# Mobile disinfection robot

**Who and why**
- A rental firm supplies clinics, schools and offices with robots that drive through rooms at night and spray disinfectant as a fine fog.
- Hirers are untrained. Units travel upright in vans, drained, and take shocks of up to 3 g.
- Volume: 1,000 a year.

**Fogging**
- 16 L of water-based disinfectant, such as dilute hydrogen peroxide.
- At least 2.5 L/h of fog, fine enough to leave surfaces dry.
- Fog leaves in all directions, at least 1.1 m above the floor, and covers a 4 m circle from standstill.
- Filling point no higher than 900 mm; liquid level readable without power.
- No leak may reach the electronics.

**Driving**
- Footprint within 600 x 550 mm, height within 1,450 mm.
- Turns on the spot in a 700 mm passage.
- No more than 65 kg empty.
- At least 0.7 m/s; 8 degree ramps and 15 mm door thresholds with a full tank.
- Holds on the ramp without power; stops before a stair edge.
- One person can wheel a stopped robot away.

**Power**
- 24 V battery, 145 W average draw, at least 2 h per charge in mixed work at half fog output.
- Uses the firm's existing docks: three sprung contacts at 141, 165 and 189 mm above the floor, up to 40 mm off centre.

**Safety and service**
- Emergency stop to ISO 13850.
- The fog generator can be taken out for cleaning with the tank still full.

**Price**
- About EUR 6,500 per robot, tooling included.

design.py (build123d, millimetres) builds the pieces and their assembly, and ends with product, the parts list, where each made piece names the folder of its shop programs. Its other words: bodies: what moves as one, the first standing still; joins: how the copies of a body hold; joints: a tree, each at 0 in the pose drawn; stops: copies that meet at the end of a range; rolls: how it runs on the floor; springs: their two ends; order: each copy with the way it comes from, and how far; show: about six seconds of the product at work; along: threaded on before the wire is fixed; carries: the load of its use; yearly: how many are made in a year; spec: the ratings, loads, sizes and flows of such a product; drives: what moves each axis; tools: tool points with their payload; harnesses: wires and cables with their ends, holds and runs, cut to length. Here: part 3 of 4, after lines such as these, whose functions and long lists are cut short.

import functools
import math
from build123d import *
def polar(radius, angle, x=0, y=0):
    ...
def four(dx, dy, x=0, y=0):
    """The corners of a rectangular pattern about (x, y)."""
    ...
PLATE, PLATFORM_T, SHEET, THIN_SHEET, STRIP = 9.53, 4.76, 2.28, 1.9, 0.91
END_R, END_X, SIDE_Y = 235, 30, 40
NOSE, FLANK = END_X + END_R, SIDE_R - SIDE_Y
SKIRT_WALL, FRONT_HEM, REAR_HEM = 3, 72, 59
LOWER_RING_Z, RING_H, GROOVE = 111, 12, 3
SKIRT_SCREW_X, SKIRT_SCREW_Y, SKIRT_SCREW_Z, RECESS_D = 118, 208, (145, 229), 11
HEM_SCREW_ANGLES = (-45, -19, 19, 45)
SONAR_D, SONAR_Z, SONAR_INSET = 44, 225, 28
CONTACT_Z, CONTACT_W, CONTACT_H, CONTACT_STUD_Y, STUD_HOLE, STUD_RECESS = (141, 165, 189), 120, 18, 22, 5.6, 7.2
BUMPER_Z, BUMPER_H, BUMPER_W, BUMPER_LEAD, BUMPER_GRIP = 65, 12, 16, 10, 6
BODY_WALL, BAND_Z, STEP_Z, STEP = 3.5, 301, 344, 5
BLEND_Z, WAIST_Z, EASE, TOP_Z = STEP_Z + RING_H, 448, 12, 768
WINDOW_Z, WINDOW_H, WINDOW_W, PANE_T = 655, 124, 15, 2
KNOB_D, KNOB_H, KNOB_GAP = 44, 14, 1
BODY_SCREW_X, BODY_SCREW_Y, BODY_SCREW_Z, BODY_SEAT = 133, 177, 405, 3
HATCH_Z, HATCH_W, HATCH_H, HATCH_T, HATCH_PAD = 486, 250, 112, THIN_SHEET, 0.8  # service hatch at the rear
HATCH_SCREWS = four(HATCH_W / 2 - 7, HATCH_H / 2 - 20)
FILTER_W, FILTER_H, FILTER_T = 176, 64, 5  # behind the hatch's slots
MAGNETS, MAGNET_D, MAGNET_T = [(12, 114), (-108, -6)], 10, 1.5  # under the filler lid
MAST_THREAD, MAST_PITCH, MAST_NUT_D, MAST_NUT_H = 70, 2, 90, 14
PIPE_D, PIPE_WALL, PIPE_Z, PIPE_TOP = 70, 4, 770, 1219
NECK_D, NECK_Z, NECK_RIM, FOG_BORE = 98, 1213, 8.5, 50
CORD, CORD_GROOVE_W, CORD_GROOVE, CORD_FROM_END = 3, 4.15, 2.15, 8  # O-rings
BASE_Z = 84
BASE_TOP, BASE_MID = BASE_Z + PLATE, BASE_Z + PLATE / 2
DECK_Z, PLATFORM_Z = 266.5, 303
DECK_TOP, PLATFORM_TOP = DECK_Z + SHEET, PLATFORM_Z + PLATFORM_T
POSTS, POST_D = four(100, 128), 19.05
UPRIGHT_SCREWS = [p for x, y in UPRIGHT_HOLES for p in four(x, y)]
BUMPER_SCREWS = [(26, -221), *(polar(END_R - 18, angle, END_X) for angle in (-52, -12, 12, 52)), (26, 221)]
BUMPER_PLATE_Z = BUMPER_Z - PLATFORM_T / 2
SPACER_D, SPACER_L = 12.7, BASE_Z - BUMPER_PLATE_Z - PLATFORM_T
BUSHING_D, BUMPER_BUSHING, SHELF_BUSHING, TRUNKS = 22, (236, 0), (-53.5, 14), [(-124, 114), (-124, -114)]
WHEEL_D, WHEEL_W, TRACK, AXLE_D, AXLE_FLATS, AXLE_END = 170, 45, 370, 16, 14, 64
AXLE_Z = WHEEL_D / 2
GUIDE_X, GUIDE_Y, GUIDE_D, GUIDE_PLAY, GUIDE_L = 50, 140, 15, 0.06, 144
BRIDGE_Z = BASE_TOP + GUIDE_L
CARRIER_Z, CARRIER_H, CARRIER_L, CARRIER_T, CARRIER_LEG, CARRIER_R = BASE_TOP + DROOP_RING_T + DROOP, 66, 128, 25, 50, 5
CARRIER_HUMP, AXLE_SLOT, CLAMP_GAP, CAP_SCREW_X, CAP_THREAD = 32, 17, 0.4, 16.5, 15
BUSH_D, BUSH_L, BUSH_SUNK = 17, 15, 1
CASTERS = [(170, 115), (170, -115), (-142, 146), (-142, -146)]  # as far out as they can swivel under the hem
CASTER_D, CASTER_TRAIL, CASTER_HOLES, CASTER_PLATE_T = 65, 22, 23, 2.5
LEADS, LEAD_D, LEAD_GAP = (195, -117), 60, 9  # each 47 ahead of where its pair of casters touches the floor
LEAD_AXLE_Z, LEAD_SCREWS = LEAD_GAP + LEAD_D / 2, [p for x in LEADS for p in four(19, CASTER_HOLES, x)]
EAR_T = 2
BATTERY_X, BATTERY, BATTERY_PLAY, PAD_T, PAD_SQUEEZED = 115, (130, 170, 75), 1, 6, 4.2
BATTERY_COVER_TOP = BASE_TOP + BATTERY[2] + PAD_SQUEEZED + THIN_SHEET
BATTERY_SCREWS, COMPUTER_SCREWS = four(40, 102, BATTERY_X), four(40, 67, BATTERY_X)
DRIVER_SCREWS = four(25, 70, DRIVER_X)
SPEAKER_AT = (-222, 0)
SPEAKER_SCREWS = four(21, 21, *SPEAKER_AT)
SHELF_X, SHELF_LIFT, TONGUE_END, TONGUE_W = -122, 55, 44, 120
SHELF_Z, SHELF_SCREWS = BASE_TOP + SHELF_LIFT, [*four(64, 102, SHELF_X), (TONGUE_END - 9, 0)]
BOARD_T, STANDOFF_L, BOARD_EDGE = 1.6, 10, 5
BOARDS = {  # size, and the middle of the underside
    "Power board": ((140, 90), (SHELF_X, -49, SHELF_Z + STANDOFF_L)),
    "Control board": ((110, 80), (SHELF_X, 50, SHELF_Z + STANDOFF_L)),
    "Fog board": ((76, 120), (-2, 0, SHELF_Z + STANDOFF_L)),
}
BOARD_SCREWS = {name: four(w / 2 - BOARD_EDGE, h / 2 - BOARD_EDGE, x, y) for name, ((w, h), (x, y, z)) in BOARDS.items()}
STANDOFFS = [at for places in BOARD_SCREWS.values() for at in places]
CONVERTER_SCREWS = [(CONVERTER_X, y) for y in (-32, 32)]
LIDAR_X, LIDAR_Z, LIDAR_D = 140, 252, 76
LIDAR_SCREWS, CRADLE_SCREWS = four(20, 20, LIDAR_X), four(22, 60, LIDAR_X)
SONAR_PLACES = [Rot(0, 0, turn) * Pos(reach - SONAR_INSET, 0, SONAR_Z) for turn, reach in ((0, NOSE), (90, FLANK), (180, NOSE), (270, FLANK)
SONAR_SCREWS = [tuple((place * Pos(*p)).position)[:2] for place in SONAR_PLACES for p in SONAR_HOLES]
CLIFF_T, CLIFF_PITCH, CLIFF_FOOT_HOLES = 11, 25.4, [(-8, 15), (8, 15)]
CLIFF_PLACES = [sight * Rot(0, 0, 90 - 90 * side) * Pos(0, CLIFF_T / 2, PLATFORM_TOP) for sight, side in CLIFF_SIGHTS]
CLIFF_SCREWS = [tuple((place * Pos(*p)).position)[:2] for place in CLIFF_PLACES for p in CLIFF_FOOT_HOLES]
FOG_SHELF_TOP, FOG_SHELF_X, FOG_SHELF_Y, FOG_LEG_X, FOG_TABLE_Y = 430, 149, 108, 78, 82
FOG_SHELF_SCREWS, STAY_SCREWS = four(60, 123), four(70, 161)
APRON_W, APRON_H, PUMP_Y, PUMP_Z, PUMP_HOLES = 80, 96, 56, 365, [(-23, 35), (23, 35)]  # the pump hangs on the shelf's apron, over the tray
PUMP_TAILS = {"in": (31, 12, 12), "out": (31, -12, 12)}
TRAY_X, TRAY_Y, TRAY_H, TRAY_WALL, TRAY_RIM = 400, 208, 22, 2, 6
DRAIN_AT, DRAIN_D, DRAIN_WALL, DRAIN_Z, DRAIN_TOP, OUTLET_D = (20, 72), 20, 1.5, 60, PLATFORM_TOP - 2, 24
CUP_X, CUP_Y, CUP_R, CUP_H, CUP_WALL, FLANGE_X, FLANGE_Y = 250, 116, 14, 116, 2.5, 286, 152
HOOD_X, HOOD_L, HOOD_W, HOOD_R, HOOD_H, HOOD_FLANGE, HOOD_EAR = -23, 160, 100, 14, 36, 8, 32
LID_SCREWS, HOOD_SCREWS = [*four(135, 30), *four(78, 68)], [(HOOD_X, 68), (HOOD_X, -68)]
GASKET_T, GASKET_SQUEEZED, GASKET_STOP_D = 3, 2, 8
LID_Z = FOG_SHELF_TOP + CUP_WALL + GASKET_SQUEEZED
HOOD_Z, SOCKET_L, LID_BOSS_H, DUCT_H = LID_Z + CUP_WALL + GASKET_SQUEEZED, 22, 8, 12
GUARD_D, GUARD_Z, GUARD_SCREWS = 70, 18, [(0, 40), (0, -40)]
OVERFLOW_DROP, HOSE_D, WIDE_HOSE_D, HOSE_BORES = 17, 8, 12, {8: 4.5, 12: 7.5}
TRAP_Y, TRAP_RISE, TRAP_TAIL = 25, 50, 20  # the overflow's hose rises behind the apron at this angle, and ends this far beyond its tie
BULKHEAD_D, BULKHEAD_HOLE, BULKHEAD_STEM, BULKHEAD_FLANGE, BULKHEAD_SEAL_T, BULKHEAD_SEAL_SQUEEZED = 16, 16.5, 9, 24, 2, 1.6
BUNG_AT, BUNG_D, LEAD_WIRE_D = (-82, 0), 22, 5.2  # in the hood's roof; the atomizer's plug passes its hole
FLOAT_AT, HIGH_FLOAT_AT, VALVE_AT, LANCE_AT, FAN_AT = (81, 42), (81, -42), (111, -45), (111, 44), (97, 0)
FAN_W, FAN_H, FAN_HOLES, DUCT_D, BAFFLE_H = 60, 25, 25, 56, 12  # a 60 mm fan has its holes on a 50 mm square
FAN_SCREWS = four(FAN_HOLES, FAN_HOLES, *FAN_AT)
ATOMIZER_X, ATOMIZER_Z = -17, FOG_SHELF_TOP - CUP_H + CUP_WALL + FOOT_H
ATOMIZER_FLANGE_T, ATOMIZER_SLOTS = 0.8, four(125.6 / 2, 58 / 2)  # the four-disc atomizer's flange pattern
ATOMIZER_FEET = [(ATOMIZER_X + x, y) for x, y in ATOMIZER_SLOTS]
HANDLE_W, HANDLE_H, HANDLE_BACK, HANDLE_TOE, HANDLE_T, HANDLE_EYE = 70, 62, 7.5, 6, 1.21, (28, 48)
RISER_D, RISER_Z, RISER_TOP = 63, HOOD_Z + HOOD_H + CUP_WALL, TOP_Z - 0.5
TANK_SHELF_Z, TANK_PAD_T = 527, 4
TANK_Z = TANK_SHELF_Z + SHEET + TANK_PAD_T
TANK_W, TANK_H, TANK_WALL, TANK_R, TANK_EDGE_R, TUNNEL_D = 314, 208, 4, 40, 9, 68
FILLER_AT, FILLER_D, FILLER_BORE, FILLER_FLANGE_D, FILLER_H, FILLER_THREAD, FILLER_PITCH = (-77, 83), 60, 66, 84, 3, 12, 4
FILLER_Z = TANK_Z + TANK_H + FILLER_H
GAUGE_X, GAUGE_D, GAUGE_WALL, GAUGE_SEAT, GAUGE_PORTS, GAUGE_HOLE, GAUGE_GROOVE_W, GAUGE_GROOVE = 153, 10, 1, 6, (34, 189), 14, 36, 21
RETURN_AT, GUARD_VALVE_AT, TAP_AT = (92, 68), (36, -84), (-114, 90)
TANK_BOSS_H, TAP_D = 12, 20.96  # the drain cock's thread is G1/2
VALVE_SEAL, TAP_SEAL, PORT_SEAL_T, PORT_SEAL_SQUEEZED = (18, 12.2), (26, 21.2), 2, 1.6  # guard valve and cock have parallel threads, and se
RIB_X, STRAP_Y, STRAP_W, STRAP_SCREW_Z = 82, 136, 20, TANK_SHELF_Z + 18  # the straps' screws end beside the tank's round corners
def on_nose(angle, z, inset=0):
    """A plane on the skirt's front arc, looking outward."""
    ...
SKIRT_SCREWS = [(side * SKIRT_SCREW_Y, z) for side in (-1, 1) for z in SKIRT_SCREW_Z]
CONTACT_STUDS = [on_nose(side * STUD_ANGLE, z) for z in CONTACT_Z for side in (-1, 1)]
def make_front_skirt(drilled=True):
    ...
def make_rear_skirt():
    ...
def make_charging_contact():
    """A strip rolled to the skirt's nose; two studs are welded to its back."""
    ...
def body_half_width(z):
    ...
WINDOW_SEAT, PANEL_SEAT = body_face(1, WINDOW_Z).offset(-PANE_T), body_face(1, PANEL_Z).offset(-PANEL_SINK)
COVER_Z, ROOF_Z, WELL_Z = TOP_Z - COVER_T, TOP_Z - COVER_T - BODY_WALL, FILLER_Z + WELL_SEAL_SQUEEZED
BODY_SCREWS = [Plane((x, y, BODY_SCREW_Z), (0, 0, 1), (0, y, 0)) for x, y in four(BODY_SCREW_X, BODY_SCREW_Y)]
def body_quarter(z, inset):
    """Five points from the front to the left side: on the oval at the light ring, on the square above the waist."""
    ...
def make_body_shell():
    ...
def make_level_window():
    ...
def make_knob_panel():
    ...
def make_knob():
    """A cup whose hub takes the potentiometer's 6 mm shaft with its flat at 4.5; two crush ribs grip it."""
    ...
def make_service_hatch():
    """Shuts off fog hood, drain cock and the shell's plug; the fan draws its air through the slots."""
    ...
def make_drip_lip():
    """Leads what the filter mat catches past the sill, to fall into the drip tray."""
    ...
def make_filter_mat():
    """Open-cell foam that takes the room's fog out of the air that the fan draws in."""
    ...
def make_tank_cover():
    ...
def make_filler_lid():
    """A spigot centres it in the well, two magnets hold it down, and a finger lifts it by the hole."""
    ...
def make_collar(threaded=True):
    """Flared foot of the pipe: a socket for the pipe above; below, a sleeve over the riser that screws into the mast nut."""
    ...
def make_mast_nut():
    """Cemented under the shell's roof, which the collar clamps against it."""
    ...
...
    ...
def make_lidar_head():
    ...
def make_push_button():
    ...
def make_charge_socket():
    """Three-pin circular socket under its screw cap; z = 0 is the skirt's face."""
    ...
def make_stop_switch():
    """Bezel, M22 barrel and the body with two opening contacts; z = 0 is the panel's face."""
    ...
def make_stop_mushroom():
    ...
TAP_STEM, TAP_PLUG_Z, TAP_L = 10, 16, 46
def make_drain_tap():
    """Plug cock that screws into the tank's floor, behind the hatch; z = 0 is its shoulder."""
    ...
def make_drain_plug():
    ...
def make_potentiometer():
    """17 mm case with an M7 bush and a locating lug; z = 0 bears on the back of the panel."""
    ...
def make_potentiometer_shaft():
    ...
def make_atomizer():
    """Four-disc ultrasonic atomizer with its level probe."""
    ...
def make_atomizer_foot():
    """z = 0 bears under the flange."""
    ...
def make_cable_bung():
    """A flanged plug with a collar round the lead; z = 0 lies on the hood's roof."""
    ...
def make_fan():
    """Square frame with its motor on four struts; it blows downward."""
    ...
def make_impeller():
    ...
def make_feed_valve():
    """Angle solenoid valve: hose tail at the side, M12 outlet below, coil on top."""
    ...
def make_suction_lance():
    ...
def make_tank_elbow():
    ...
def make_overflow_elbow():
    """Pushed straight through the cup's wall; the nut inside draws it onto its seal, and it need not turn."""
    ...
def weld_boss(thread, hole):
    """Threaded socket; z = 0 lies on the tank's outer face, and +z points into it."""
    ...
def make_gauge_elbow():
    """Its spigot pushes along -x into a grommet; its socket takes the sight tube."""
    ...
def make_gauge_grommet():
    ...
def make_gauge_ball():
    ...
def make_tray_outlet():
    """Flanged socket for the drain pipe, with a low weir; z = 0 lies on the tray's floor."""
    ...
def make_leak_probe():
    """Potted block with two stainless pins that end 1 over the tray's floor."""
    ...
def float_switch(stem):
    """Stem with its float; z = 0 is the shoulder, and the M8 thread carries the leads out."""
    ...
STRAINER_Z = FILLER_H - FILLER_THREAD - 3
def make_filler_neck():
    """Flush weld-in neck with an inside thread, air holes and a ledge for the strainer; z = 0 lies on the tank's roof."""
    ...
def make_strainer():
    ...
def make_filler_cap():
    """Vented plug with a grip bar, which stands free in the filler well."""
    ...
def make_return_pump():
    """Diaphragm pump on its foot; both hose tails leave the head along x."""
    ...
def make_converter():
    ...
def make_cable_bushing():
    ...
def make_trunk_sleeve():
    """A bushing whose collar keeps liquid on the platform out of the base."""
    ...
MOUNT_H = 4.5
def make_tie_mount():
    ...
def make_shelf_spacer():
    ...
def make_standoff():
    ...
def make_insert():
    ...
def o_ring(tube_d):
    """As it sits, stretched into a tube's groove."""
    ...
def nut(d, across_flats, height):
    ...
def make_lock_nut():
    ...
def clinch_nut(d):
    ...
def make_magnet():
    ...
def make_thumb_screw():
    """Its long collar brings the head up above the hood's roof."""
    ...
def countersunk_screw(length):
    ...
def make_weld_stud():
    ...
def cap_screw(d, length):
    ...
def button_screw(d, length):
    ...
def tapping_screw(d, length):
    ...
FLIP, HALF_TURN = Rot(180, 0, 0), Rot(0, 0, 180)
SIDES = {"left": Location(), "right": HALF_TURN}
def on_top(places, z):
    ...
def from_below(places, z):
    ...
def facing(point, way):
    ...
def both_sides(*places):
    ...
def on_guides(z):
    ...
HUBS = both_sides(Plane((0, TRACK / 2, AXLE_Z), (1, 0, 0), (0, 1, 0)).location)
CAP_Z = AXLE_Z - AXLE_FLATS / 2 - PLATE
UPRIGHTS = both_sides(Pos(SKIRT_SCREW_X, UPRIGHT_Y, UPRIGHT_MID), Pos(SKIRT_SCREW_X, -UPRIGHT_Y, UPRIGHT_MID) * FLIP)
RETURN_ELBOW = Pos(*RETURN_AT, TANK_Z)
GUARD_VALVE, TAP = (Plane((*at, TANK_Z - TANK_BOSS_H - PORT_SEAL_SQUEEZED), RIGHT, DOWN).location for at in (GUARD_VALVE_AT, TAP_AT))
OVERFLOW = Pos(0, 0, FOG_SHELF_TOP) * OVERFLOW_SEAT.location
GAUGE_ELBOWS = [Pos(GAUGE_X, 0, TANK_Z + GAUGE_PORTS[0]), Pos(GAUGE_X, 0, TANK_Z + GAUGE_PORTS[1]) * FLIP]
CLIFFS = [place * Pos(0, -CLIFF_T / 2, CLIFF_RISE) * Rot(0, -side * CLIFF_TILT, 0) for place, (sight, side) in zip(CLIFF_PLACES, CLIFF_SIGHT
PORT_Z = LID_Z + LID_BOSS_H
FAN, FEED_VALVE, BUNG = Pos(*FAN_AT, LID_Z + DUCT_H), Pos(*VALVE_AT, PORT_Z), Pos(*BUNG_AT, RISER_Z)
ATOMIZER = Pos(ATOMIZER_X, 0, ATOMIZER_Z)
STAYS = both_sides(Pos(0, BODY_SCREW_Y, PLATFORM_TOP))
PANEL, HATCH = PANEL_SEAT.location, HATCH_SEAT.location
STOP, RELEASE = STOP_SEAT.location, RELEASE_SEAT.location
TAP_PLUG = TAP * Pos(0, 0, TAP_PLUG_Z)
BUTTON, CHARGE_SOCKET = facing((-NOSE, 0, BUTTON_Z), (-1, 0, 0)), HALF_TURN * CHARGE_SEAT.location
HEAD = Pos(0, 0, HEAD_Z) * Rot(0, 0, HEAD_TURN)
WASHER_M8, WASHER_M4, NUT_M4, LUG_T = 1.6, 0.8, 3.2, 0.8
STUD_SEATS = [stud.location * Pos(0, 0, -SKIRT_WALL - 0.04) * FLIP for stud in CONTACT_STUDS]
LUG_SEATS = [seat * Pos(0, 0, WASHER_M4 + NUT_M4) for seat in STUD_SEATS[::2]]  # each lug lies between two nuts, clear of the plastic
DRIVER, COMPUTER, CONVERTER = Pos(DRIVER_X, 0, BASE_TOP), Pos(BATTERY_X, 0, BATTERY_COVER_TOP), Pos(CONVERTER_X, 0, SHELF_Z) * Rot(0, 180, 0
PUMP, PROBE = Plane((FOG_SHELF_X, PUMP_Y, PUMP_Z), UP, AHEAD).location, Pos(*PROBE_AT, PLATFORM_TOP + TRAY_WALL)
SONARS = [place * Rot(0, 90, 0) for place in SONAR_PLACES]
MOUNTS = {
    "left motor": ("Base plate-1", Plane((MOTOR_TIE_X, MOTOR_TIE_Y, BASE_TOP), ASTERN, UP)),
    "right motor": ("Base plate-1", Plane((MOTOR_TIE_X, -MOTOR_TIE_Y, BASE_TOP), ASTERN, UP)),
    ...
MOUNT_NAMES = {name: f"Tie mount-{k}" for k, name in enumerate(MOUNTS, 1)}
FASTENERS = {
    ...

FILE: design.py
    **{f"{name} axle": ("Cap screw M6x20", [side * p for p in from_below([(-CAP_SCREW_X, GUIDE_Y), (CAP_SCREW_X, GUIDE_Y)], CAP_Z)]) for name, side in SIDES.items()},
    "bumper": ("Cap screw M5x30", from_below(BUMPER_SCREWS, BUMPER_PLATE_Z)),
    **{f"cliff sensor {k}": ("Cap screw M3x14", [place * facing((side * CLIFF_PITCH / 2, -CLIFF_T / 2, 0), RIGHT) for side in (-1, 1)]) for k, place in enumerate(CLIFFS, 1)},
    "cliff brackets": ("Screw M4x8", on_top(CLIFF_SCREWS, PLATFORM_TOP + SHEET)),
    "foot washers": ("Washer M8", from_below(POSTS + GUIDES, BASE_Z)),
    "foot nuts": ("Lock nut M8", from_below(POSTS + GUIDES, BASE_Z - WASHER_M8)),
    "bridge washers": ("Washer M8", on_guides(BRIDGE_Z + PLATE)),
    "bridge nuts": ("Lock nut M8", on_guides(BRIDGE_Z + PLATE + WASHER_M8)),
    "driver": ("Screw M4x8", on_top(DRIVER_SCREWS, BASE_TOP + EAR_T)),
    "speaker": ("Screw M3x6", on_top(SPEAKER_SCREWS, BASE_TOP + EAR_T)),
    "battery cover": ("Screw M5x8", on_top(BATTERY_SCREWS, BASE_TOP + THIN_SHEET)),
    "computer": ("Screw M4x6", on_top(COMPUTER_SCREWS, BATTERY_COVER_TOP + EAR_T)),
    "standoffs": ("Standoff", on_top(STANDOFFS, SHELF_Z)),
    "converter": ("Screw M4x6", from_below(CONVERTER_SCREWS, SHELF_Z - EAR_T)),
    "shelf": ("Screw M5x8", on_top(SHELF_SCREWS, SHELF_Z + THIN_SHEET)),
    **{name: ("Screw M3x6", on_top(BOARD_SCREWS[name], at[2] + BOARD_T)) for name, (size, at) in BOARDS.items()},
    "upright feet": ("Countersunk M5x16", from_below(UPRIGHT_SCREWS, BASE_Z)),
    "lidar": ("Screw M3x6", from_below(LIDAR_SCREWS, LIDAR_Z - THIN_SHEET)),
    "cradle": ("Screw M4x6", from_below(CRADLE_SCREWS, DECK_Z - THIN_SHEET)),
    "sonar brackets": ("Screw M4x8", on_top(SONAR_SCREWS, DECK_TOP)),
    "sonar nuts": ("Sonar nut", [place * facing((-SHEET, 0, 0), (-1, 0, 0)) for place in SONAR_PLACES]),
    "deck": ("Screw M5x8", on_top(UPRIGHT_SCREWS, DECK_TOP)),
    "fog shelf": ("Screw M5x8", on_top(FOG_SHELF_SCREWS, PLATFORM_TOP + SHEET)),
    "stays": ("Screw M5x8", on_top(STAY_SCREWS, PLATFORM_TOP + SHEET)),
    "pump": ("Screw M4x8", [PUMP * Pos(*at, EAR_T) for at in PUMP_HOLES]),
    "atomizer": ("Stainless nut M4", on_top(ATOMIZER_FEET, ATOMIZER_Z + ATOMIZER_FLANGE_T + HANDLE_T)),
    "fan": ("Fan screw", on_top(FAN_SCREWS, LID_Z + DUCT_H + FAN_H)),
    "fog lid": ("Screw M4x12", on_top(LID_SCREWS, LID_Z + CUP_WALL)),
    "splash guard": ("Tapping screw", from_below(GUARD_SCREWS, HOOD_Z + GUARD_Z - STRIP)),
    "fog hood": ("Thumbscrew M4x16", on_top(HOOD_SCREWS, HOOD_Z + CUP_WALL)),
    "tank shelf": ("Screw M6x12", on_top(POSTS, TANK_SHELF_Z + SHEET)),
    "straps": ("Screw M4x6", [facing((x, y, STRAP_SCREW_Z), (x, 0, 0)) for x, y in four(SHELF_LIP + STRIP, STRAP_Y)]),
    "contact washers": ("Washer M4", STUD_SEATS),
    "contact nuts": ("Nut M4", [seat * Pos(0, 0, WASHER_M4) for seat in STUD_SEATS]),
    "lug nuts": ("Nut M4", [seat * Pos(0, 0, LUG_T) for seat in LUG_SEATS]),
    "front skirt": ("Screw M4x8", [facing((SKIRT_SCREW_X + SKIRT_WALL, y, z), (1, 0, 0)) for y, z in SKIRT_SCREWS]),
    "hem": ("Screw M4x10", [on_nose(angle, BASE_MID).location for angle in HEM_SCREW_ANGLES]),
    "rear skirt": ("Screw M4x8", [facing((-SKIRT_SCREW_X - SKIRT_WALL, y, z), (-1, 0, 0)) for y, z in SKIRT_SCREWS]),
    "inserts": ("Insert", [HATCH * Pos(u, v) for u, v in HATCH_SCREWS]),
    "body shell": ("Screw M4x8", [screw.offset(BODY_SEAT).location for screw in BODY_SCREWS]),
    "hatch": ("Screw M3x6", [HATCH * Pos(u, v, HATCH_T) for u, v in HATCH_SCREWS]),
}

# Thin sheet has a clinch nut behind each screw: the job, the thickness that it clamps, and the sheet piece with its places.
for job, grip, piece, piece_places in (
    ("upright feet", PLATE + SHEET, "Upright", UPRIGHTS), ("deck", 2 * SHEET, "Upright", UPRIGHTS),
    ("front skirt", SKIRT_WALL + SHEET, "Upright", UPRIGHTS), ("rear skirt", SKIRT_WALL + SHEET, "Upright", UPRIGHTS),
    ("computer", EAR_T + THIN_SHEET, "Battery cover", [Location()]), ("cradle", THIN_SHEET + SHEET, "Lidar deck", [Location()]),
    ("sonar brackets", 2 * SHEET, "Sonar bracket", SONAR_PLACES), ("body shell", BODY_SEAT + SHEET, "Shell stay", STAYS),
    ("fog lid", 2 * CUP_WALL + GASKET_SQUEEZED + SHEET, "Fog shelf", [Location()]), ("straps", STRIP + SHEET, "Tank shelf", [Location()]),
    ("fog hood", 3 * CUP_WALL + 2 * GASKET_SQUEEZED + SHEET, "Fog shelf", [Location()]), ("pump", EAR_T + SHEET, "Fog shelf", [Location()]),
    ("converter", EAR_T + THIN_SHEET, "Board shelf", [Location()]),
):
    screw_name, screw_places = FASTENERS[job]
    nut_name = "Clinch nut " + screw_name.split()[1].split("x")[0]
    for screw_place in screw_places:
        distances = [(p.position - screw_place.position).length for p in piece_places]
        holder = f"{piece}-{distances.index(min(distances)) + 1}"
        FASTENERS.setdefault((holder, nut_name), (nut_name, []))[1].append(screw_place * Pos(0, 0, -grip) * FLIP)
CLINCH_JOBS = [job for job in FASTENERS if isinstance(job, tuple)]


def places_of(part):
    return [place for name, places in FASTENERS.values() if name == part for place in places]


def copies(shape, places):
    return [place * shape for place in places]


if __name__ == "__main__":
    assembly = Compound(children=[
        Pos(0, 0, BASE_Z) * make_base_plate(),  # Base plate-1
        *copies(make_post(), on_top(POSTS, BASE_TOP)),  # Post
        *copies(make_caster_plate(), on_top(CASTERS, BASE_Z)),  # Caster plate

        *copies(make_caster_fork(), on_top(CASTERS, BASE_Z)),  # Caster fork
        *copies(make_caster_wheel(), [facing((x - CASTER_TRAIL, y, CASTER_D / 2), (0, 1, 0)) for x, y in CASTERS]),  # Caster wheel
        *copies(make_leading_fork(), [Pos(x, 0, BASE_Z) for x in LEADS]),  # Leading fork
        *copies(make_leading_wheel(), [facing((x, 0, LEAD_AXLE_Z), LEFT) for x in LEADS]),  # Leading wheel
        *copies(make_cliff_bracket(), CLIFF_PLACES),  # Cliff bracket
        *copies(make_cliff_sensor(), CLIFFS),  # Cliff sensor
        *copies(make_guide(), on_guides(BASE_TOP)),  # Guide
        *copies(make_droop_ring(), on_guides(BASE_TOP)),  # Droop ring
        *copies(make_wheel_carrier(), both_sides(Pos(0, GUIDE_Y, AXLE_Z))),  # Wheel carrier
        *copies(make_guide_bush(), [p * Pos(0, 0, z) for p in on_guides(CARRIER_Z) for z in (0, CARRIER_H - BUSH_L - BUSH_SUNK)]),  # Guide bush
        *copies(make_axle_cap(), both_sides(Pos(0, GUIDE_Y, CAP_Z))),  # Axle cap
        *copies(make_hub_stator(), HUBS),  # Hub stator
        *copies(make_hub_bearing(), [hub * Pos(0, 0, z) for hub in HUBS for z in HUB_BEARINGS]),  # Hub bearing
        *copies(make_hub_rotor(), HUBS),  # Hub rotor
        *copies(make_tyre(), HUBS),  # Tyre
        *copies(make_wheel_spring(), on_guides(CARRIER_Z + CARRIER_H)),  # Wheel spring
        *copies(make_spring_bridge(), both_sides(Pos(0, GUIDE_Y, BRIDGE_Z))),  # Spring bridge
        *copies(make_bump_buffer(), both_sides(Pos(0, GUIDE_Y, BRIDGE_Z))),  # Bump buffer
        Pos(0, 0, BUMPER_PLATE_Z) * make_bumper_plate(),  # Bumper plate-1
        *copies(make_bumper_spacer(), on_top(BUMPER_SCREWS, BASE_Z - SPACER_L)),  # Bumper spacer
        Pos(BUMPER_LEAD, 0, BUMPER_Z) * make_safety_edge(),  # Safety edge-1
        *copies(make_cable_bushing(), [Pos(*BUMPER_BUSHING, BASE_TOP), *on_top(TRUNKS, DECK_TOP), Pos(*SHELF_BUSHING, SHELF_Z + THIN_SHEET)]),  # Cable bushing
        *copies(make_trunk_sleeve(), on_top(TRUNKS, PLATFORM_TOP)),  # Trunk sleeve
        DRIVER * make_wheel_driver(),  # Wheel driver-1
        Pos(*SPEAKER_AT, BASE_TOP) * make_speaker(),  # Speaker-1
        Pos(BATTERY_X, 0, BASE_TOP) * make_battery(),  # Battery-1
        Pos(BATTERY_X, 0, BASE_TOP + BATTERY[2]) * make_battery_pad(),  # Battery pad-1
        Pos(BATTERY_X, 0, BASE_TOP) * make_battery_cover(),  # Battery cover-1
        COMPUTER * make_computer(),  # Computer-1
        facing((BATTERY_X + 56, 45, BATTERY_COVER_TOP + 18), (1, 0, 0)) * make_antenna(),  # Antenna-1
        *copies(make_shelf_spacer(), on_top(SHELF_SCREWS, BASE_TOP)),  # Shelf spacer
        Pos(SHELF_X, 0, SHELF_Z) * make_board_shelf(),  # Board shelf-1
        Pos(*BOARDS["Power board"][1]) * make_power_board(),  # Power board-1
        Pos(*BOARDS["Control board"][1]) * make_control_board(),  # Control board-1
        *copies(make_upright(), UPRIGHTS),  # Upright
        Pos(0, 0, DECK_Z) * make_lidar_deck(),  # Lidar deck-1
        Pos(LIDAR_X, 0, DECK_Z) * FLIP * make_lidar_cradle(),  # Lidar cradle-1
        Pos(LIDAR_X, 0, LIDAR_Z) * make_lidar_base(),  # Lidar base-1
        Pos(LIDAR_X, 0, LIDAR_Z) * make_lidar_head(),  # Lidar head-1
        *copies(make_sonar_bracket(), SONAR_PLACES),  # Sonar bracket
        *copies(make_sonar(), SONARS),  # Sonar
        *copies(make_sonar_face(), [place * Rot(0, 90, 0) * Pos(0, 0, SONAR_INSET - 2.5) for place in SONAR_PLACES]),  # Sonar face
        Pos(0, 0, PLATFORM_Z) * make_platform(),  # Platform-1
        *copies(make_column(), on_top(POSTS, PLATFORM_TOP)),  # Column
        *copies(make_shell_stay(), STAYS),  # Shell stay
        Pos(*BOARDS["Fog board"][1]) * make_fog_board(),  # Fog board-1
        CONVERTER * make_converter(),  # Converter-1
        PUMP * make_return_pump(),  # Return pump-1
        Pos(0, 0, PLATFORM_TOP) * make_drip_tray(),  # Drip tray-1
        Pos(*DRAIN_AT, PLATFORM_TOP + TRAY_WALL) * make_tray_outlet(),  # Tray outlet-1
        Pos(*DRAIN_AT, DRAIN_Z) * make_drain_pipe(),  # Drain pipe-1
        PROBE * make_leak_probe(),  # Leak probe-1
        Pos(0, 0, PLATFORM_TOP) * make_fog_shelf(),  # Fog shelf-1
        Pos(0, 0, FOG_SHELF_TOP) * make_fog_cup(),  # Fog cup-1
        OVERFLOW * make_overflow_elbow(),  # Overflow elbow-1
        OVERFLOW * FLIP * ring(BULKHEAD_FLANGE, BULKHEAD_D + 0.2, BULKHEAD_SEAL_T),  # Overflow seal-1
        OVERFLOW * Pos(0, 0, CUP_WALL) * nut(BULKHEAD_D, 22, 5),  # Overflow nut-1
        ATOMIZER * make_atomizer(),  # Atomizer-1
        *copies(make_atomizer_foot(), on_top(ATOMIZER_FEET, ATOMIZER_Z)),  # Atomizer foot
        *copies(make_atomizer_handle(), [ATOMIZER * place for place in both_sides(Pos(ATOMIZER_SLOTS[0][0], 0, ATOMIZER_FLANGE_T))]),  # Atomizer handle
        Pos(0, 0, FOG_SHELF_TOP + CUP_WALL) * make_cup_gasket(),  # Cup gasket-1
        Pos(0, 0, LID_Z) * make_fog_lid(),  # Fog lid-1
        Pos(HOOD_X, 0, LID_Z + CUP_WALL) * make_hood_gasket(),  # Hood gasket-1
        Pos(0, 0, HOOD_Z) * make_fog_hood(),  # Fog hood-1
        Pos(0, 0, HOOD_Z + GUARD_Z - STRIP) * make_splash_guard(),  # Splash guard-1
        FAN * make_fan(),  # Fan-1
        FAN * make_impeller(),  # Impeller-1
        BUNG * make_cable_bung(),  # Cable bung-1
        *copies(make_feed_valve(), [FEED_VALVE, GUARD_VALVE]),  # Feed valve
        Pos(*LANCE_AT, PORT_Z) * make_suction_lance(),  # Suction lance-1
        Pos(*FLOAT_AT, LID_Z) * FLIP * float_switch(65),  # Cup float switch-1
        Pos(*HIGH_FLOAT_AT, LID_Z) * FLIP * float_switch(52),  # High float switch-1
        Pos(*FILLER_AT, TANK_Z + TANK_WALL) * float_switch(42),  # Float switch-1
        Pos(*FILLER_AT, TANK_Z) * FLIP * nut(8, 13, 4),  # Float nut-1
        Pos(0, 0, TANK_SHELF_Z) * make_tank_shelf(),  # Tank shelf-1
        Pos(0, 0, TANK_Z - TANK_PAD_T) * make_tank_pad(),  # Tank pad-1
        Pos(0, 0, TANK_Z) * make_tank(),  # Tank-1
        RETURN_ELBOW * make_tank_elbow(),  # Tank elbow-1
        Pos(*GUARD_VALVE_AT, TANK_Z) * weld_boss(12, HOSE_D),  # Valve boss-1
        Pos(*TAP_AT, TANK_Z) * weld_boss(TAP_D, WIDE_HOSE_D),  # Drain boss-1
        Pos(*GUARD_VALVE_AT, TANK_Z - TANK_BOSS_H) * FLIP * ring(*VALVE_SEAL, PORT_SEAL_T),  # Valve seal-1
        Pos(*TAP_AT, TANK_Z - TANK_BOSS_H) * FLIP * ring(*TAP_SEAL, PORT_SEAL_T),  # Drain seal-1
        *copies(make_gauge_grommet(), [Pos(0, 0, TANK_Z) * facing(mouth, AHEAD) for mouth in GAUGE_MOUTHS]),  # Gauge grommet
        *copies(make_gauge_elbow(), GAUGE_ELBOWS),  # Gauge elbow
        GAUGE_ELBOWS[0] * Pos(0, 0, GAUGE_SEAT) * make_sight_tube(),  # Sight tube-1
        GAUGE_ELBOWS[0] * Pos(0, 0, GAUGE_SEAT + 2.5) * make_gauge_ball(),  # Gauge ball-1
        Pos(*FILLER_AT, TANK_Z + TANK_H) * make_filler_neck(),  # Filler neck-1
        Pos(*FILLER_AT, TANK_Z + TANK_H + STRAINER_Z) * make_strainer(),  # Strainer-1
        Pos(*FILLER_AT, FILLER_Z) * make_well_seal(),  # Well seal-1
        Pos(*FILLER_AT, FILLER_Z) * Rot(0, 0, 45) * make_filler_cap(),  # Filler cap-1
        *copies(make_tank_strap(), both_sides(Pos(0, STRAP_Y, STRAP_SCREW_Z) * Rot(0, 0, 90))),  # Tank strap
        Pos(0, 0, RISER_Z) * make_riser(),  # Riser-1
        *copies(o_ring(RISER_D), [Pos(0, 0, RISER_Z + CORD_FROM_END), Pos(0, 0, RISER_TOP - CORD_FROM_END)]),  # Riser seal
        Location() * make_front_skirt(),  # Front skirt-1
        HALF_TURN * make_rear_skirt(),  # Rear skirt-1
        *copies(make_lower_light_strip(), both_sides(Pos(0, 0, LOWER_RING_Z))),  # Lower light strip
        *copies(make_charging_contact(), [Pos(END_X, 0, z) for z in CONTACT_Z]),  # Charging contact
        *copies(make_weld_stud(), [stud.location for stud in CONTACT_STUDS]),  # Weld stud
        BUTTON * make_push_button(),  # Power button-1
        RELEASE * make_push_button(),  # Release button-1
        *copies(nut(18.9, 22, 3), [BUTTON * Pos(0, 0, -SKIRT_WALL - 0.25) * FLIP, RELEASE * Pos(0, 0, -BODY_WALL) * FLIP]),  # Button nut
        CHARGE_SOCKET * make_charge_socket(),  # Charge socket-1
        CHARGE_SOCKET * Pos(0, 0, -SKIRT_WALL - 0.25) * FLIP * nut(15.9, 19, 3),  # Socket nut-1
        Location() * make_body_shell(),  # Body shell-1
        Pos(0, 0, STEP_Z) * make_upper_light_ring(),  # Upper light ring-1
        WINDOW_SEAT.location * make_level_window(),  # Level window-1
        PANEL * make_knob_panel(),  # Knob panel-1
        PANEL * make_potentiometer(),  # Potentiometer-1
        PANEL * make_potentiometer_shaft(),  # Potentiometer shaft-1
        PANEL * Pos(0, 0, PANE_T) * nut(7, 10, 2),  # Potentiometer nut-1
        PANEL * Pos(0, 0, PANE_T + KNOB_GAP) * make_knob(),  # Knob-1
        HATCH * make_service_hatch(),  # Service hatch-1
        HATCH * FLIP * make_filter_mat(),  # Filter mat-1
        HATCH * FLIP * Pos(0, FILTER_H / 2) * make_drip_lip(),  # Drip lip-1
        STOP * make_stop_switch(),  # Stop switch-1
        STOP * make_stop_mushroom(),  # Stop mushroom-1
        STOP * Pos(0, 0, -BODY_WALL) * FLIP * nut(22, 27, 6),  # Stop nut-1
        TAP * make_drain_tap(),  # Drain tap-1
        TAP_PLUG * make_drain_plug(),  # Drain plug-1
        Pos(0, 0, ROOF_Z - MAST_NUT_H) * make_mast_nut(),  # Mast nut-1
        Pos(0, 0, COVER_Z) * make_tank_cover(),  # Tank cover-1
        Pos(0, 0, COVER_Z) * make_filler_lid(),  # Filler lid-1
        *copies(make_magnet(), on_top(MAGNETS, COVER_Z - MAGNET_T) + on_top(MAGNETS, COVER_Z)),  # Magnet
        Pos(0, 0, TOP_Z) * make_collar(),  # Collar-1
        Pos(0, 0, PIPE_Z) * make_mist_pipe(),  # Mist pipe-1
        Pos(0, 0, NECK_Z) * make_head_neck(),  # Head neck-1
        HEAD * make_head_trough(),  # Head trough-1
        HEAD * make_head_lid(),  # Head lid-1
        *copies(make_tie_mount(), [plane.location for on, plane in MOUNTS.values()]),  # Tie mount
        *copies(cap_screw(6, 10), places_of("Cap screw M6x10")),  # Cap screw M6x10
        *copies(cap_screw(6, 20), places_of("Cap screw M6x20")),  # Cap screw M6x20
        *copies(cap_screw(5, 30), places_of("Cap screw M5x30")),  # Cap screw M5x30
        *copies(cap_screw(3, 14), places_of("Cap screw M3x14")),  # Cap screw M3x14
        *copies(button_screw(3, 6), places_of("Screw M3x6")),  # Screw M3x6
        *copies(button_screw(4, 6), places_of("Screw M4x6")),  # Screw M4x6
        *copies(button_screw(4, 8), places_of("Screw M4x8")),  # Screw M4x8
        *copies(button_screw(4, 10), places_of("Screw M4x10")),  # Screw M4x10
        *copies(button_screw(4, 12), places_of("Screw M4x12")),  # Screw M4x12
        *copies(button_screw(5, 8), places_of("Screw M5x8")),  # Screw M5x8
        *copies(countersunk_screw(16), places_of("Countersunk M5x16")),  # Countersunk M5x16
        *copies(make_thumb_screw(), places_of("Thumbscrew M4x16")),  # Thumbscrew M4x16
        *copies(button_screw(6, 12), places_of("Screw M6x12")),  # Screw M6x12
        *copies(tapping_screw(3.5, 9.5), places_of("Tapping screw")),  # Tapping screw
        *copies(tapping_screw(3.5, 32), places_of("Fan screw")),  # Fan screw
        *copies(clinch_nut(4), places_of("Clinch nut M4")),  # Clinch nut M4
        *copies(clinch_nut(5), places_of("Clinch nut M5")),  # Clinch nut M5
        *copies(make_lock_nut(), places_of("Lock nut M8")),  # Lock nut M8
        *copies(ring(16, 8.4, WASHER_M8), places_of("Washer M8")),  # Washer M8
        *copies(nut(4, 7, 3.2), places_of("Nut M4")),  # Nut M4
        *copies(nut(4, 7, NUT_M4), places_of("Stainless nut M4")),  # Stainless nut M4
        *copies(ring(9, 4.3, WASHER_M4), places_of("Washer M4")),  # Washer M4
        *copies(nut(24, 30, 5), places_of("Sonar nut")),  # Sonar nut
        *copies(make_standoff(), places_of("Standoff")),  # Standoff
        *copies(make_insert(), places_of("Insert")),  # Insert
    ])


# ---------------------------------------------------------------- wiring
# Rails
#   VBAT    battery, 24 V, 20 A at most (25 A fuse); charged with 5 A from the contacts or the rear socket, each through two diodes
#   VRUN    30 A stop relay, 18.8 A; read back by the controller, which so finds a welded contact.
#           The stop button and the controller's ENABLE each cut both the relay's coil and the precharge; ENABLE cuts the brakes' coils as well
#   VDRIVE  VRUN, 13.3 A (15 A fuse; 17 A for a second on a step): wheel driver, motors and brakes, which close when it drops
#   RELEASE VBAT while the release button is held, 0.8 A: lifts the brakes to wheel the robot away, also when it is stopped or off
#   VFOG    VRUN, 5.5 A (7.5 A fuse): fog board, both valves, and the converter, which gives the atomizer 36 V, 3.2 A
#   VLOGIC  power button, 24 V, 2 A (3 A fuse): relay coil and both step-down converters
#   +12V    power board, 2.8 A: computer, upper light ring, fan and pump
#   +5V     power board, 1.4 A: control board, sonars, cliff sensors and lower light strips; each controller makes its own 3.3 V
# Loads and sensors
#   hub motors, Hall sensors and encoders: wheel driver; their brakes: power board; motor leads. The driver listens on the CAN lead
#   lidar and speaker: computer, USB lead and speaker lead
#   four sonars, lower light strips, safety edge: control board, a lead each; five cliff sensors: control board, sensor loom
#   stop button: one contact in the relay's coil; the other goes to the controller, and on to the wheel driver's stop input; shell loom, trunk, CAN lead
#   charge socket: the charger's plug bridges pin 3 to minus, which opens that stop circuit on the power board; charge tail, charge lead
#   fan, pump, feed valve, the cup's two floats, leak probe: fog board, trunk, fog loom; guard valve: trunk; tank float: sensor loom
#   knob and upper light ring: fog board, trunk, shell loom

def board(name, ref, **more):
    return {"board": f"{name} board-1", "ref": ref, **more}


def end(copy, by, at, out, row=LEFT, **more):
    return {"on": copy, "by": by, "at": tuple(at), "out": tuple(out), "row": tuple(row), **more}


def plugged(copy, place, socket, **more):
    plug, mouth, out, row = socket
    seat = Plane(place * Plane(mouth, row, out).location)
    return end(copy, plug, seat.origin, seat.z_dir, seat.x_dir, **more)


def inline(plug, side, mate, **more):
    """One half of a plug pair; side is 1 for the half that leads to the boards, and -1 for the other."""
    by, at, out, row = plug
    return {"by": by, "at": at, "out": tuple(side * v for v in out), "row": row, "mates": mate, **more}


def on_mount(name, bundle, **more):
    plane = MOUNTS[name][1]
    return {"tie": MOUNT_NAMES[name], "at": tuple(plane.offset(MOUNT_H + bundle / 2).origin), "along": tuple(plane.x_dir), **more}


def on_pillar(copy, z, bundle):
    """A tie round a rear post, or the column above it."""
    x, y = POSTS[int(copy[-1]) - 1]
    return {"tie": copy, "at": (*polar((POST_D + bundle) / 2, math.copysign(150, -y), x, y), z), "along": UP}


def tape(turn, across, z, along):
    """Tape on the inside of the body shell's front wall, or of the wall that far round from it."""
    spot = Vector(body_half_width(z) - BODY_WALL - 2.4, across, z).rotate(Axis.Z, turn)
    return {"by": "tape", "on": "Body shell-1", "at": tuple(spot), "along": along}


TAPES = {"front wall": tape(0, -90, 480, RIGHT), "side wall front": tape(270, 75, 480, ASTERN), "side wall rear": tape(270, -70, 480, ASTERN),
         "waist": tape(180, 138, 462, UP), "corner": tape(180, 138, 515, UP), "lintel": tape(180, 92, 570, DOWN), "channel": tape(180, 22, 650, DOWN),
         "blend": {"by": "tape", "on": "Body shell-1", "at": (-body_quarter(400, 8)[0].X, 0, 400), "along": RIGHT}}


def pin_to_pin(a, b, size, *cores):
    """Wires between like pins of two ends; a core is (net, colour, amps), or None for a free pin."""
    return [[core[0], f"{a}.{k}", f"{b}.{k}", f"{size} {core[1]}", core[2]] for k, core in enumerate(cores, 1) if core]


def pins(name, count, first=1):
    return [f"{name}.{k}" for k in range(first, first + count)]


def wired(cores, starts, ends):
    """Wires from one row of pins to another; a core is (net, size and colour, amps)."""
    return [[net, a, b, wire, amps] for (net, wire, amps), a, b in zip(cores, starts, ends, strict=True)]


def lead(name, after, a, b, way, size, *cores, cover="sleeve", bundle=3.6):
    """A harness without branches; the names on its way are tie mounts or tapes."""
    holds = {step: TAPES.get(step) or on_mount(step, bundle) for step in way if isinstance(step, str)}
    return {"name": name, "after": after, "ends": {"a": a, "b": b}, "holds": holds, "runs": [{"via": ["a", *way, "b"], "cover": cover}],
            "wires": pin_to_pin("a", "b", size, *cores)}


def ready_made(name, after, a, b, way, holds=None, **cable):
    return {"name": name, "after": after, "ends": {"a": a, "b": b}, "holds": holds or {}, "runs": [["a", *way, "b"]], "cables": [{"from": "a", "to": "b", **cable}]}


def hose(name, a, b, way, d=HOSE_D, after="@tank", holds=None):
    return ready_made(name, after, a, b, way, holds, kind="PE hose" if d == HOSE_D else "PVC hose", d=d)


def fitting(copy, place, at, out):
    return plugged(copy, place, ("fitting", at, out, LEFT if out[1] == 0 else AHEAD))


def elbow(copy, place):
    return fitting(copy, place, (22, 0, -18), AHEAD)


SIGNAL = 0.02


def motor_lead(side, k, y):
    encoder = [("ENC_5V", "red"), ("ENC_GND", "black"), ("HALL_U", "yellow"), ("HALL_V", "green"), ("HALL_W", "blue"), ("ENC_A", "white"), ("ENC_B", "grey")]
    return {"name": f"{side.title()} motor lead", "after": "Wheel driver-1",
            "ends": {"motor": end(f"Hub stator-{k}", "lead", (0, y * (TRACK / 2 - AXLE_END), AXLE_Z), (0, -y, 0), AHEAD, pitch=0.6),
                     **{job: plugged("Wheel driver-1", DRIVER, DRIVER_SOCKETS[f"{side} {job}"], keyed="side label") for job in ("phases", "encoder")},
                     "brake": board("Power", f"J{k + 8}", after="Power board-1", keyed="side label")},
            "holds": {"tie": on_mount(f"{side} motor", 7)},
            "runs": [{"via": ["motor", 95, (-6, y * 76, 98), "tie"], "cover": "braid"}, ["tie", 68, "phases"], ["tie", 45, "encoder"],
                     {"via": ["tie", 200, (SHELF_BUSHING[0], SHELF_BUSHING[1] + 4 * y, SHELF_Z), (-70, 4 * y, 195), "brake"], "cover": "twisted"}],
            "wires": [*pin_to_pin("motor", "phases", "AWG18 silicone", (f"U{k}", "yellow", 6), (f"V{k}", "green", 6), (f"W{k}", "blue", 6)),
                      *[[f"{net}{k}", f"motor.{pin + 3}", f"encoder.{pin}", f"AWG28 silicone {colour}", SIGNAL] for pin, (net, colour) in enumerate(encoder, 1)],
                      ["VBRAKE", "motor.11", "brake.1", "AWG24 silicone orange", 0.4], ["BRAKE_LOW", "motor.12", "brake.2", "AWG24 silicone brown", 0.4]]}


def sonar_lead(side, k, way):
    return lead(f"{side} sonar lead", "@deck", plugged(f"Sonar-{k}", SONARS[k - 1], SONAR_SOCKET), board("Control", f"J{k + 3}", keyed="side label"), way, "AWG26",
                ("+5V", "red", SIGNAL), (f"TRIG{k}", "yellow", SIGNAL), (f"ECHO{k}", "white", SIGNAL), ("GND", "black", SIGNAL), cover="braid")


def contact_ring(k):
    seat = Plane(LUG_SEATS[k])
    return end(f"Weld stud-{2 * k + 1}", "ring M4", seat.origin, -seat.x_dir, seat.z_dir)


# Inline plugs: kind, place, the way to the boards, and the way of the pin row. Those above the platform are sealed, and no two fit each other.
# The shell's is parted through the hatch, and the body shell then lifts off.
# The leads of both skirt halves hang in loops, so that a half is drawn clear of the base before it is unplugged.
SHELL_PLUG = ("Deutsch 12", (-146, -95, 470), DOWN, LEFT)
FOG_PLUG = ("Deutsch 12", (0, -118, 385), ASTERN, UP)
GUARD_PLUG = ("Deutsch 2", (-15, -112, 516), ASTERN, UP)
ATOMIZER_PLUG = ("Superseal 2", (-108, -62, 508), RIGHT, AHEAD)
FLOAT_PLUG = ("Superseal 3", (-62, 120, 445), DOWN, AHEAD)
SKIRT_PLUG = ("Mini-Fit 2x3", (178, -104, 205), UP, AHEAD)
CHARGE_PLUG = ("Mini-Fit 2x2", (-205, 55, 225), UP, AHEAD)
SKIRT_CORES = [("CHARGE", "AWG18 silicone red", 5), ("PILOT", "AWG22 white", SIGNAL), ("GND", "AWG18 silicone black", 5),
               ("+5V", "AWG24 orange", 0.6), ("FRONT_LOW", "AWG24 blue", 0.6)]
CHARGE_CORES = [("SOCKET", "AWG18 silicone red", 5), ("GND", "AWG18 silicone black", 5), ("UNPLUGGED", "AWG22 white", SIGNAL)]
SHELL_CORES = [("VLOGIC", "AWG22 red", 0.1), ("COIL", "AWG22 brown", 0.1), ("STOP", "AWG22 orange", SIGNAL), ("STOP_LOW", "AWG22 green", SIGNAL),
               ("VSPARE", "AWG22 pink", 0.8), ("RELEASE", "AWG22 grey", 0.8), ("+3V3", "AWG22 white", SIGNAL), ("KNOB", "AWG22 violet", SIGNAL),
               ("GND", "AWG22 black", SIGNAL), ("+12V", "AWG22 yellow", 0.5), ("RING_LOW", "AWG22 blue", 0.5)]
FOG_CORES = [("+12V", "AWG22 yellow", 0.7), ("FAN_LOW", "AWG22 blue", 0.7), ("+12V", "AWG22 yellow", 0.35), ("PUMP_LOW", "AWG22 green", 0.35),
             ("VVALVE", "AWG22 red", 0.17), ("FEED_LOW", "AWG22 brown", 0.17), ("CUP_FULL", "AWG22 white", SIGNAL), ("GND", "AWG22 black", SIGNAL),
             ("GUARD", "AWG22 orange", SIGNAL), ("GUARD_OK", "AWG22 violet", SIGNAL), ("LEAK", "AWG22 grey", SIGNAL), ("GND", "AWG22 black", SIGNAL)]
GUARD_CORES = ("VVALVE", "red", 0.17), ("GUARD_LOW", "blue", 0.17)
FLOAT_CORES = ("TANK_LOW", "grey", SIGNAL), ("GND", "black", SIGNAL)
TRAP_TIE = on_mount("trap", WIDE_HOSE_D)
TRAP_END = {"by": "open", "at": tuple(Vector(TRAP_TIE["at"]) + Vector(TRAP_TIE["along"]) * TRAP_TAIL), "out": tuple(-Vector(TRAP_TIE["along"]))}
HARNESSES = [
    motor_lead("left", 1, 1),
    motor_lead("right", 2, -1),
    lead("Battery lead", "Power board-1", end("Battery-1", "lead", (BATTERY_X - BATTERY[0] / 2, -68, 155), ASTERN, pitch=5), board("Power", "J1"),
         [160, (-35, -74, 215)], "AWG12 silicone", ("GND", "black", 20), ("PACK", "red", 20), cover="braid"),
    lead("Driver supply", "Power board-1", board("Power", "J2", keyed="socket contacts, where the battery's has pins"), plugged("Wheel driver-1", DRIVER, DRIVER_SOCKETS["supply"]),
         [185, (-112, -102, 202), (-135, -126, 150)], "AWG14 silicone", ("GND", "black", 13.3), ("VDRIVE", "red", 13.3), cover="braid"),

    lead("CAN lead", "Control board-1", board("Control", "J2"), plugged("Wheel driver-1", DRIVER, DRIVER_SOCKETS["can"]),
         [150, (-148, 102, 186), (-146, 122, 150)], "AWG24", ("CANH", "yellow", SIGNAL), ("CANL", "green", SIGNAL), ("GND", "black", SIGNAL),
         ("STOP", "orange", SIGNAL), cover="twisted"),
    lead("Board link", "Control board-1", board("Power", "J8"), board("Control", "J1"), [70, (-156, 2, 195)], "AWG22",
         ("+12V", "yellow", 1.6), ("+5V", "red", 1.4), ("GND", "black", 2.9), ("ENABLE", "white", SIGNAL), ("STOP", "orange", SIGNAL), ("SENSE", "violet", SIGNAL),
         ("DOCKED", "grey", SIGNAL), ("RUN_SENSE", "brown", SIGNAL), ("CLOSE", "green", SIGNAL), ("LIFT", "blue", SIGNAL), cover="ties"),
    lead("Fog supply", "Fog board-1", board("Power", "J3"), board("Fog", "J1"), [145, (-70, -58, 205)], "AWG18 silicone",
         ("VFOG", "red", 5.5), ("GND", "black", 5.5), cover="twisted"),
    lead("Fog bus", "Fog board-1", board("Control", "J3"), board("Fog", "J3"), [105, (-48, 45, 192)], "AWG22",
         ("+12V", "yellow", 1.6), None, ("GND", "black", 1.6), ("CANH", "white", SIGNAL), ("CANL", "green", SIGNAL), cover="twisted"),
    lead("Converter lead", "Fog board-1", end("Converter-1", "lead", (CONVERTER * Pos(-20, -26, 15)).position, RIGHT, AHEAD, pitch=3), board("Fog", "J2"),
         [135, (16, -76, 150), (6, -70, 192)], "AWG18 silicone", ("FOG_LOW", "black", 5.2), ("VFOG", "red", 5.2), cover="twisted"),
    lead("Computer supply", "Power board-1", board("Power", "J7", keyed="red housing"), plugged("Computer-1", COMPUTER, COMPUTER_SOCKETS["supply"]),
         [160, (-55, -8, 198)], "AWG22", ("+12V", "yellow", 1.3), None, ("GND", "black", 1.3), cover="twisted"),
    lead("Serial lead", "Control board-1", board("Control", "J8", keyed="label"), plugged("Computer-1", COMPUTER, COMPUTER_SOCKETS["serial"]),
         [150, (-50, 28, 195)], "AWG26", ("TX>RX", "white", SIGNAL), ("RX>TX", "green", SIGNAL), ("GND", "black", SIGNAL), cover="twisted"),
    lead("Speaker lead", "Shelf spacer-1", end("Speaker-1", "solder", (SPEAKER_AT[0], 17, BASE_TOP + 18), LEFT, AHEAD, pitch=4),
         plugged("Computer-1", COMPUTER, COMPUTER_SOCKETS["audio"], after="Fog board-1"),
         [55, "speaker rear", 175, (-180, 85, 100), "speaker front", 175, (-10, 74, 160), (20, 48, 190)], "AWG26",
         ("AUDIO+", "red", 0.6), ("AUDIO-", "black", 0.6), cover="twisted", bundle=2.2),
    lead("Bumper lead", "Control board-1", end("Safety edge-1", "lead", (NOSE + BUMPER_LEAD - BUMPER_W, 0, BUMPER_Z + 4.5), ASTERN, pitch=1.5), board("Control", "J11"),
         [110, (*BUMPER_BUSHING, BASE_MID), (213, 20, 108), "bumper", 165, (185, 95, 112), "battery side", 205, (15, 100, 150), (-55, 80, 198)], "AWG26",
         ("BUMPER", "brown", SIGNAL), ("GND", "white", SIGNAL), cover="braid", bundle=2.6),
    {"name": "Sensor loom", "after": "@cliff 5",
     "ends": {**{f"cliff{k}": plugged(f"Cliff sensor-{k}", place, ("lead", (0, 0, 10), UP, AHEAD), pitch=1.2) for k, place in enumerate(CLIFFS, 1)},
              "control": board("Control", "J13", fitted_in_place=True), "fog": board("Fog", "J6", keyed="label"), "float": inline(FLOAT_PLUG, 1, "Tank float lead.b")},
     "holds": {**{name: on_mount(name, 3.6) for name in MOUNTS if name.startswith(("cliff", "stay"))},
               "foot": on_pillar("Column-3", 345, 6), "post": on_pillar("Post-3", 232, 6)},
     "runs": [{"via": ["cliff3", 115, (180, -108, 345), (210, -90, 335), "cliff front right", 120, (206, 0, 312), "cliff front left"], "cover": "sleeve"},
              {"via": ["cliff1", 80, (208, 20, 345), "cliff front left"], "cover": "sleeve"}, {"via": ["cliff2", 85, "stay front"], "cover": "sleeve"},
              {"via": ["cliff front left", 185, (203, 105, 311), (150, 112, 311), (135, 145, 314), "stay front", 140,
                       "stay rear", 170, (-95, 155, 350), (-118, 135, 378), "foot"], "cover": "sleeve"},
              {"via": ["cliff4", 115, (-180, -108, 345), (-210, -90, 335), "cliff rear right", 115, "cliff rear left", 185,
                       (-205, 100, 335), (-140, 112, 372), "foot"], "cover": "sleeve"},
              {"via": ["cliff5", 95, (-135, 122, 372), "foot"], "cover": "sleeve"}, {"via": ["float", 105, (-95, 112, 392), "foot"], "cover": "twisted"},
              {"via": ["foot", 125, (*TRUNKS[0], 285), "post"], "cover": "braid"}, ["post", 80, "control"], {"via": ["post", 150, (-70, 95, 205), "fog"], "cover": "twisted"}],
     "wires": [*[wire for k in range(1, len(CLIFFS) + 1) for wire in wired(
                   [("+5V", "AWG26 red", SIGNAL), (f"CLIFF{k}", "AWG26 yellow", SIGNAL), ("GND", "AWG26 black", SIGNAL)], pins(f"cliff{k}", 3), pins("control", 3, 3 * k - 2))],
               *pin_to_pin("fog", "float", "AWG22", *FLOAT_CORES)]},
    sonar_lead("Front", 1, [85, "front sonar", 140, "deck middle", 145]),
    sonar_lead("Left", 2, [95, (-6, 175, 246), "left sonar", 160]),
    sonar_lead("Rear", 3, [110]),
    sonar_lead("Right", 4, [95, (-6, -175, 246), "right sonar", 110, "deck right", 130]),
    ready_made("Lidar lead", "@deck", end("Lidar base-1", "lead", (*polar(LIDAR_D / 2, 200, LIDAR_X), LIDAR_Z + 6), (*polar(1, 200), 0), UP),
               plugged("Computer-1", COMPUTER, COMPUTER_SOCKETS["lidar"]), [170, (40, -32, 250), (5, -38, 220)], kind="USB cable", d=3.5, amps=0.5),
    {"name": "Trunk", "after": "@tank shelf",
     "ends": {"buttons": board("Power", "J6", fitted_in_place=True), "loads": board("Fog", "J4", fitted_in_place=True), "senses": board("Fog", "J5", fitted_in_place=True),
              "converter": plugged("Converter-1", CONVERTER, CONVERTER_SOCKET, keyed="black housing"),
              "shell": inline(SHELL_PLUG, 1, "Shell loom.plug", keyed="key B"), "fog": inline(FOG_PLUG, 1, "Fog loom.plug", keyed="key A"),
              "guard": inline(GUARD_PLUG, 1, "Guard valve lead.b"), "atomizer": inline(ATOMIZER_PLUG, 1, "Atomizer lead.b")},
     "holds": {"shelf": on_mount("trunk", 10), "post": on_pillar("Post-4", 232, 11), "foot": on_pillar("Column-4", 345, 11), "head": on_pillar("Column-4", 460, 5.6),
               "side": on_mount("fog rear", 7), "top": on_mount("guard valve", 3)},
     "runs": [{"via": ["shelf", 145, (-38, -60, 190), "loads"], "cover": "ties"}, {"via": ["shelf", 180, (-44, -40, 205), "senses"], "cover": "ties"},
              {"via": ["converter", 115, (-30, -80, 140), "shelf"], "cover": "twisted"}, ["buttons", 100, "post"],
              {"via": ["shelf", 95, "post", 125, (*TRUNKS[1], 285), "foot"], "cover": "braid"},
              {"via": ["foot", 90, (-100, -108, 380), "side"], "cover": "braid"}, ["side", 34, "fog"],
              {"via": ["foot", 120, "shell"], "cover": "braid"}, {"via": ["foot", 120, "head"], "cover": "braid"},
              {"via": ["head", 80, "atomizer"], "cover": "twisted"}, {"via": ["head", 95, (-100, -112, 510), "top", 26, "guard"], "cover": "twisted"}],
     "wires": [*wired(SHELL_CORES, pins("buttons", 6) + pins("senses", 5, 7), pins("shell", 11)), *wired(FOG_CORES, pins("loads", 6, 3) + pins("senses", 6), pins("fog", 12)),
               *pin_to_pin("loads", "guard", "AWG22", *GUARD_CORES),
               *pin_to_pin("converter", "atomizer", "AWG18 silicone", ("36V_RETURN", "blue", 3.2), ("+36V", "brown", 3.2))]},
    ready_made("Atomizer lead", "Cable bung-1", end("Atomizer-1", "lead", (ATOMIZER * Pos(-67, 0, 14)).position, ASTERN, pitch=2),
               inline(ATOMIZER_PLUG, -1, "Trunk.atomizer", after="@tank shelf"), [165, (-110, 0, 370), "bung", 72],
               {"bung": {"by": "Cable bung-1", "at": tuple(BUNG.position), "along": UP}},
               kind="2x0.75 rubber cable", d=LEAD_WIRE_D, cores=[["36V_RETURN", "1", "1", "blue", 3.2], ["+36V", "2", "2", "brown", 3.2]]),
    lead("Guard valve lead", "@tank", plugged("Feed valve-2", GUARD_VALVE, ("lead", (0, 13, 26), LEFT, AHEAD), pitch=2), inline(GUARD_PLUG, -1, "Trunk.guard"),
         [95, (8, -95, 492), (30, -118, 495)], "AWG22", *GUARD_CORES),
    {"name": "Fog loom", "after": "@tank shelf",
     "ends": {"plug": inline(FOG_PLUG, -1, "Trunk.fog", keyed="key A"),
              "fan": end("Fan-1", "lead", (FAN * Pos(-22, -FAN_W / 2, 20)).position, RIGHT, AHEAD, pitch=1.6),
              "pump": end("Return pump-1", "lead", (PUMP * Pos(0, 68, 21)).position, RIGHT, AHEAD, pitch=4),
              "valve": plugged("Feed valve-1", FEED_VALVE, ("lead", (-13, 0, 26), ASTERN, LEFT), pitch=2),
              "cup": end("Cup float switch-1", "lead", (*FLOAT_AT, LID_Z + 12), UP, pitch=1.6),
              "high": end("High float switch-1", "lead", (*HIGH_FLOAT_AT, LID_Z + 12), UP, pitch=1.6),
              "probe": end("Leak probe-1", "lead", (PROBE * Pos(0, 0, 10)).position, UP, pitch=1.6)},
     "holds": {"side": on_mount("fog front", 7), "fork": {"at": (82, -80, 475), "along": LEFT}, "over": on_mount("cup float", 3)},
     "runs": [["plug", 34, "side"], {"via": ["side", 125, (92, -112, 430), "fork"], "cover": "braid"},
              *[{"via": way, "cover": "twisted"} for way in (["side", 185, (150, -85, 372), "pump"], ["side", 105, "probe"], ["fork", 55, "fan"],
                                                             ["fork", 45, "valve"], ["fork", 55, "high"], ["fork", 100, "over", 100, "cup"])]],
     "wires": wired(FOG_CORES, pins("plug", 12), [pin for name in ("fan", "pump", "valve", "cup", "high", "probe") for pin in pins(name, 2)])},
    lead("Tank float lead", "@tank", end("Float switch-1", "lead", (*FILLER_AT, TANK_Z + TANK_WALL - 12), DOWN, pitch=1.6),
         inline(FLOAT_PLUG, -1, "Sensor loom.float", fitted_in_place=True), [85], "AWG22", *FLOAT_CORES, cover="twisted"),
    # Guard valve and feed valve stand in series, and each is shut without current. The high float breaks the guard valve's drive itself.
    hose("Feed hose", fitting("Feed valve-2", GUARD_VALVE, (0, -24, 10), RIGHT), fitting("Feed valve-1", FEED_VALVE, (0, -24, 10), RIGHT), [220, (112, -112, 492)]),
    hose("Suction hose", fitting("Suction lance-1", Pos(*LANCE_AT, PORT_Z), (17, 0, 18), AHEAD), fitting("Return pump-1", PUMP, PUMP_TAILS["in"], AHEAD), [88]),
    hose("Return hose", fitting("Return pump-1", PUMP, PUMP_TAILS["out"], AHEAD), elbow("Tank elbow-1", RETURN_ELBOW), [150, (158, 68, 470)]),
    hose("Drain hose", fitting("Drain tap-1", TAP, (0, 0, TAP_L), UP), {"by": "open", "at": (*DRAIN_AT, DRAIN_Z - 5), "out": UP},
         [503, (-100, 90, 410), (-20, 76, 372), (*DRAIN_AT, PLATFORM_TOP)], WIDE_HOSE_D),
    # The overflow passes more than the open valves do, and ends over the tray, whose probe then shuts them.
    # Its hose hangs in a trap, filled at the leak test and kept full by condensate, which holds the fan's pressure and the fog in the cup.
    hose("Overflow hose", elbow("Overflow elbow-1", OVERFLOW), TRAP_END, [195, (60, 80, 328), (115, 68, 326), "tie", TRAP_TAIL], WIDE_HOSE_D, "@cup", {"tie": TRAP_TIE}),
    {"name": "Front loom", "after": "@deck",
     "ends": {"charge": board("Power", "J4"), "light": board("Control", "J9", keyed="side label"),
              "plug": inline(SKIRT_PLUG, 1, "Front skirt loom.plug")},
     "holds": {"deck": on_mount("charging", 6), "front": on_mount("skirt plug", 6)},
     "runs": [{"via": ["plug", 72, "front", 130, "deck"], "cover": "braid"}, ["deck", 140, "charge"], {"via": ["deck", 205, (-45, 0, 235), "light"], "cover": "twisted"}],
     "wires": wired(SKIRT_CORES, pins("charge", 3) + pins("light", 2), pins("plug", 5))},
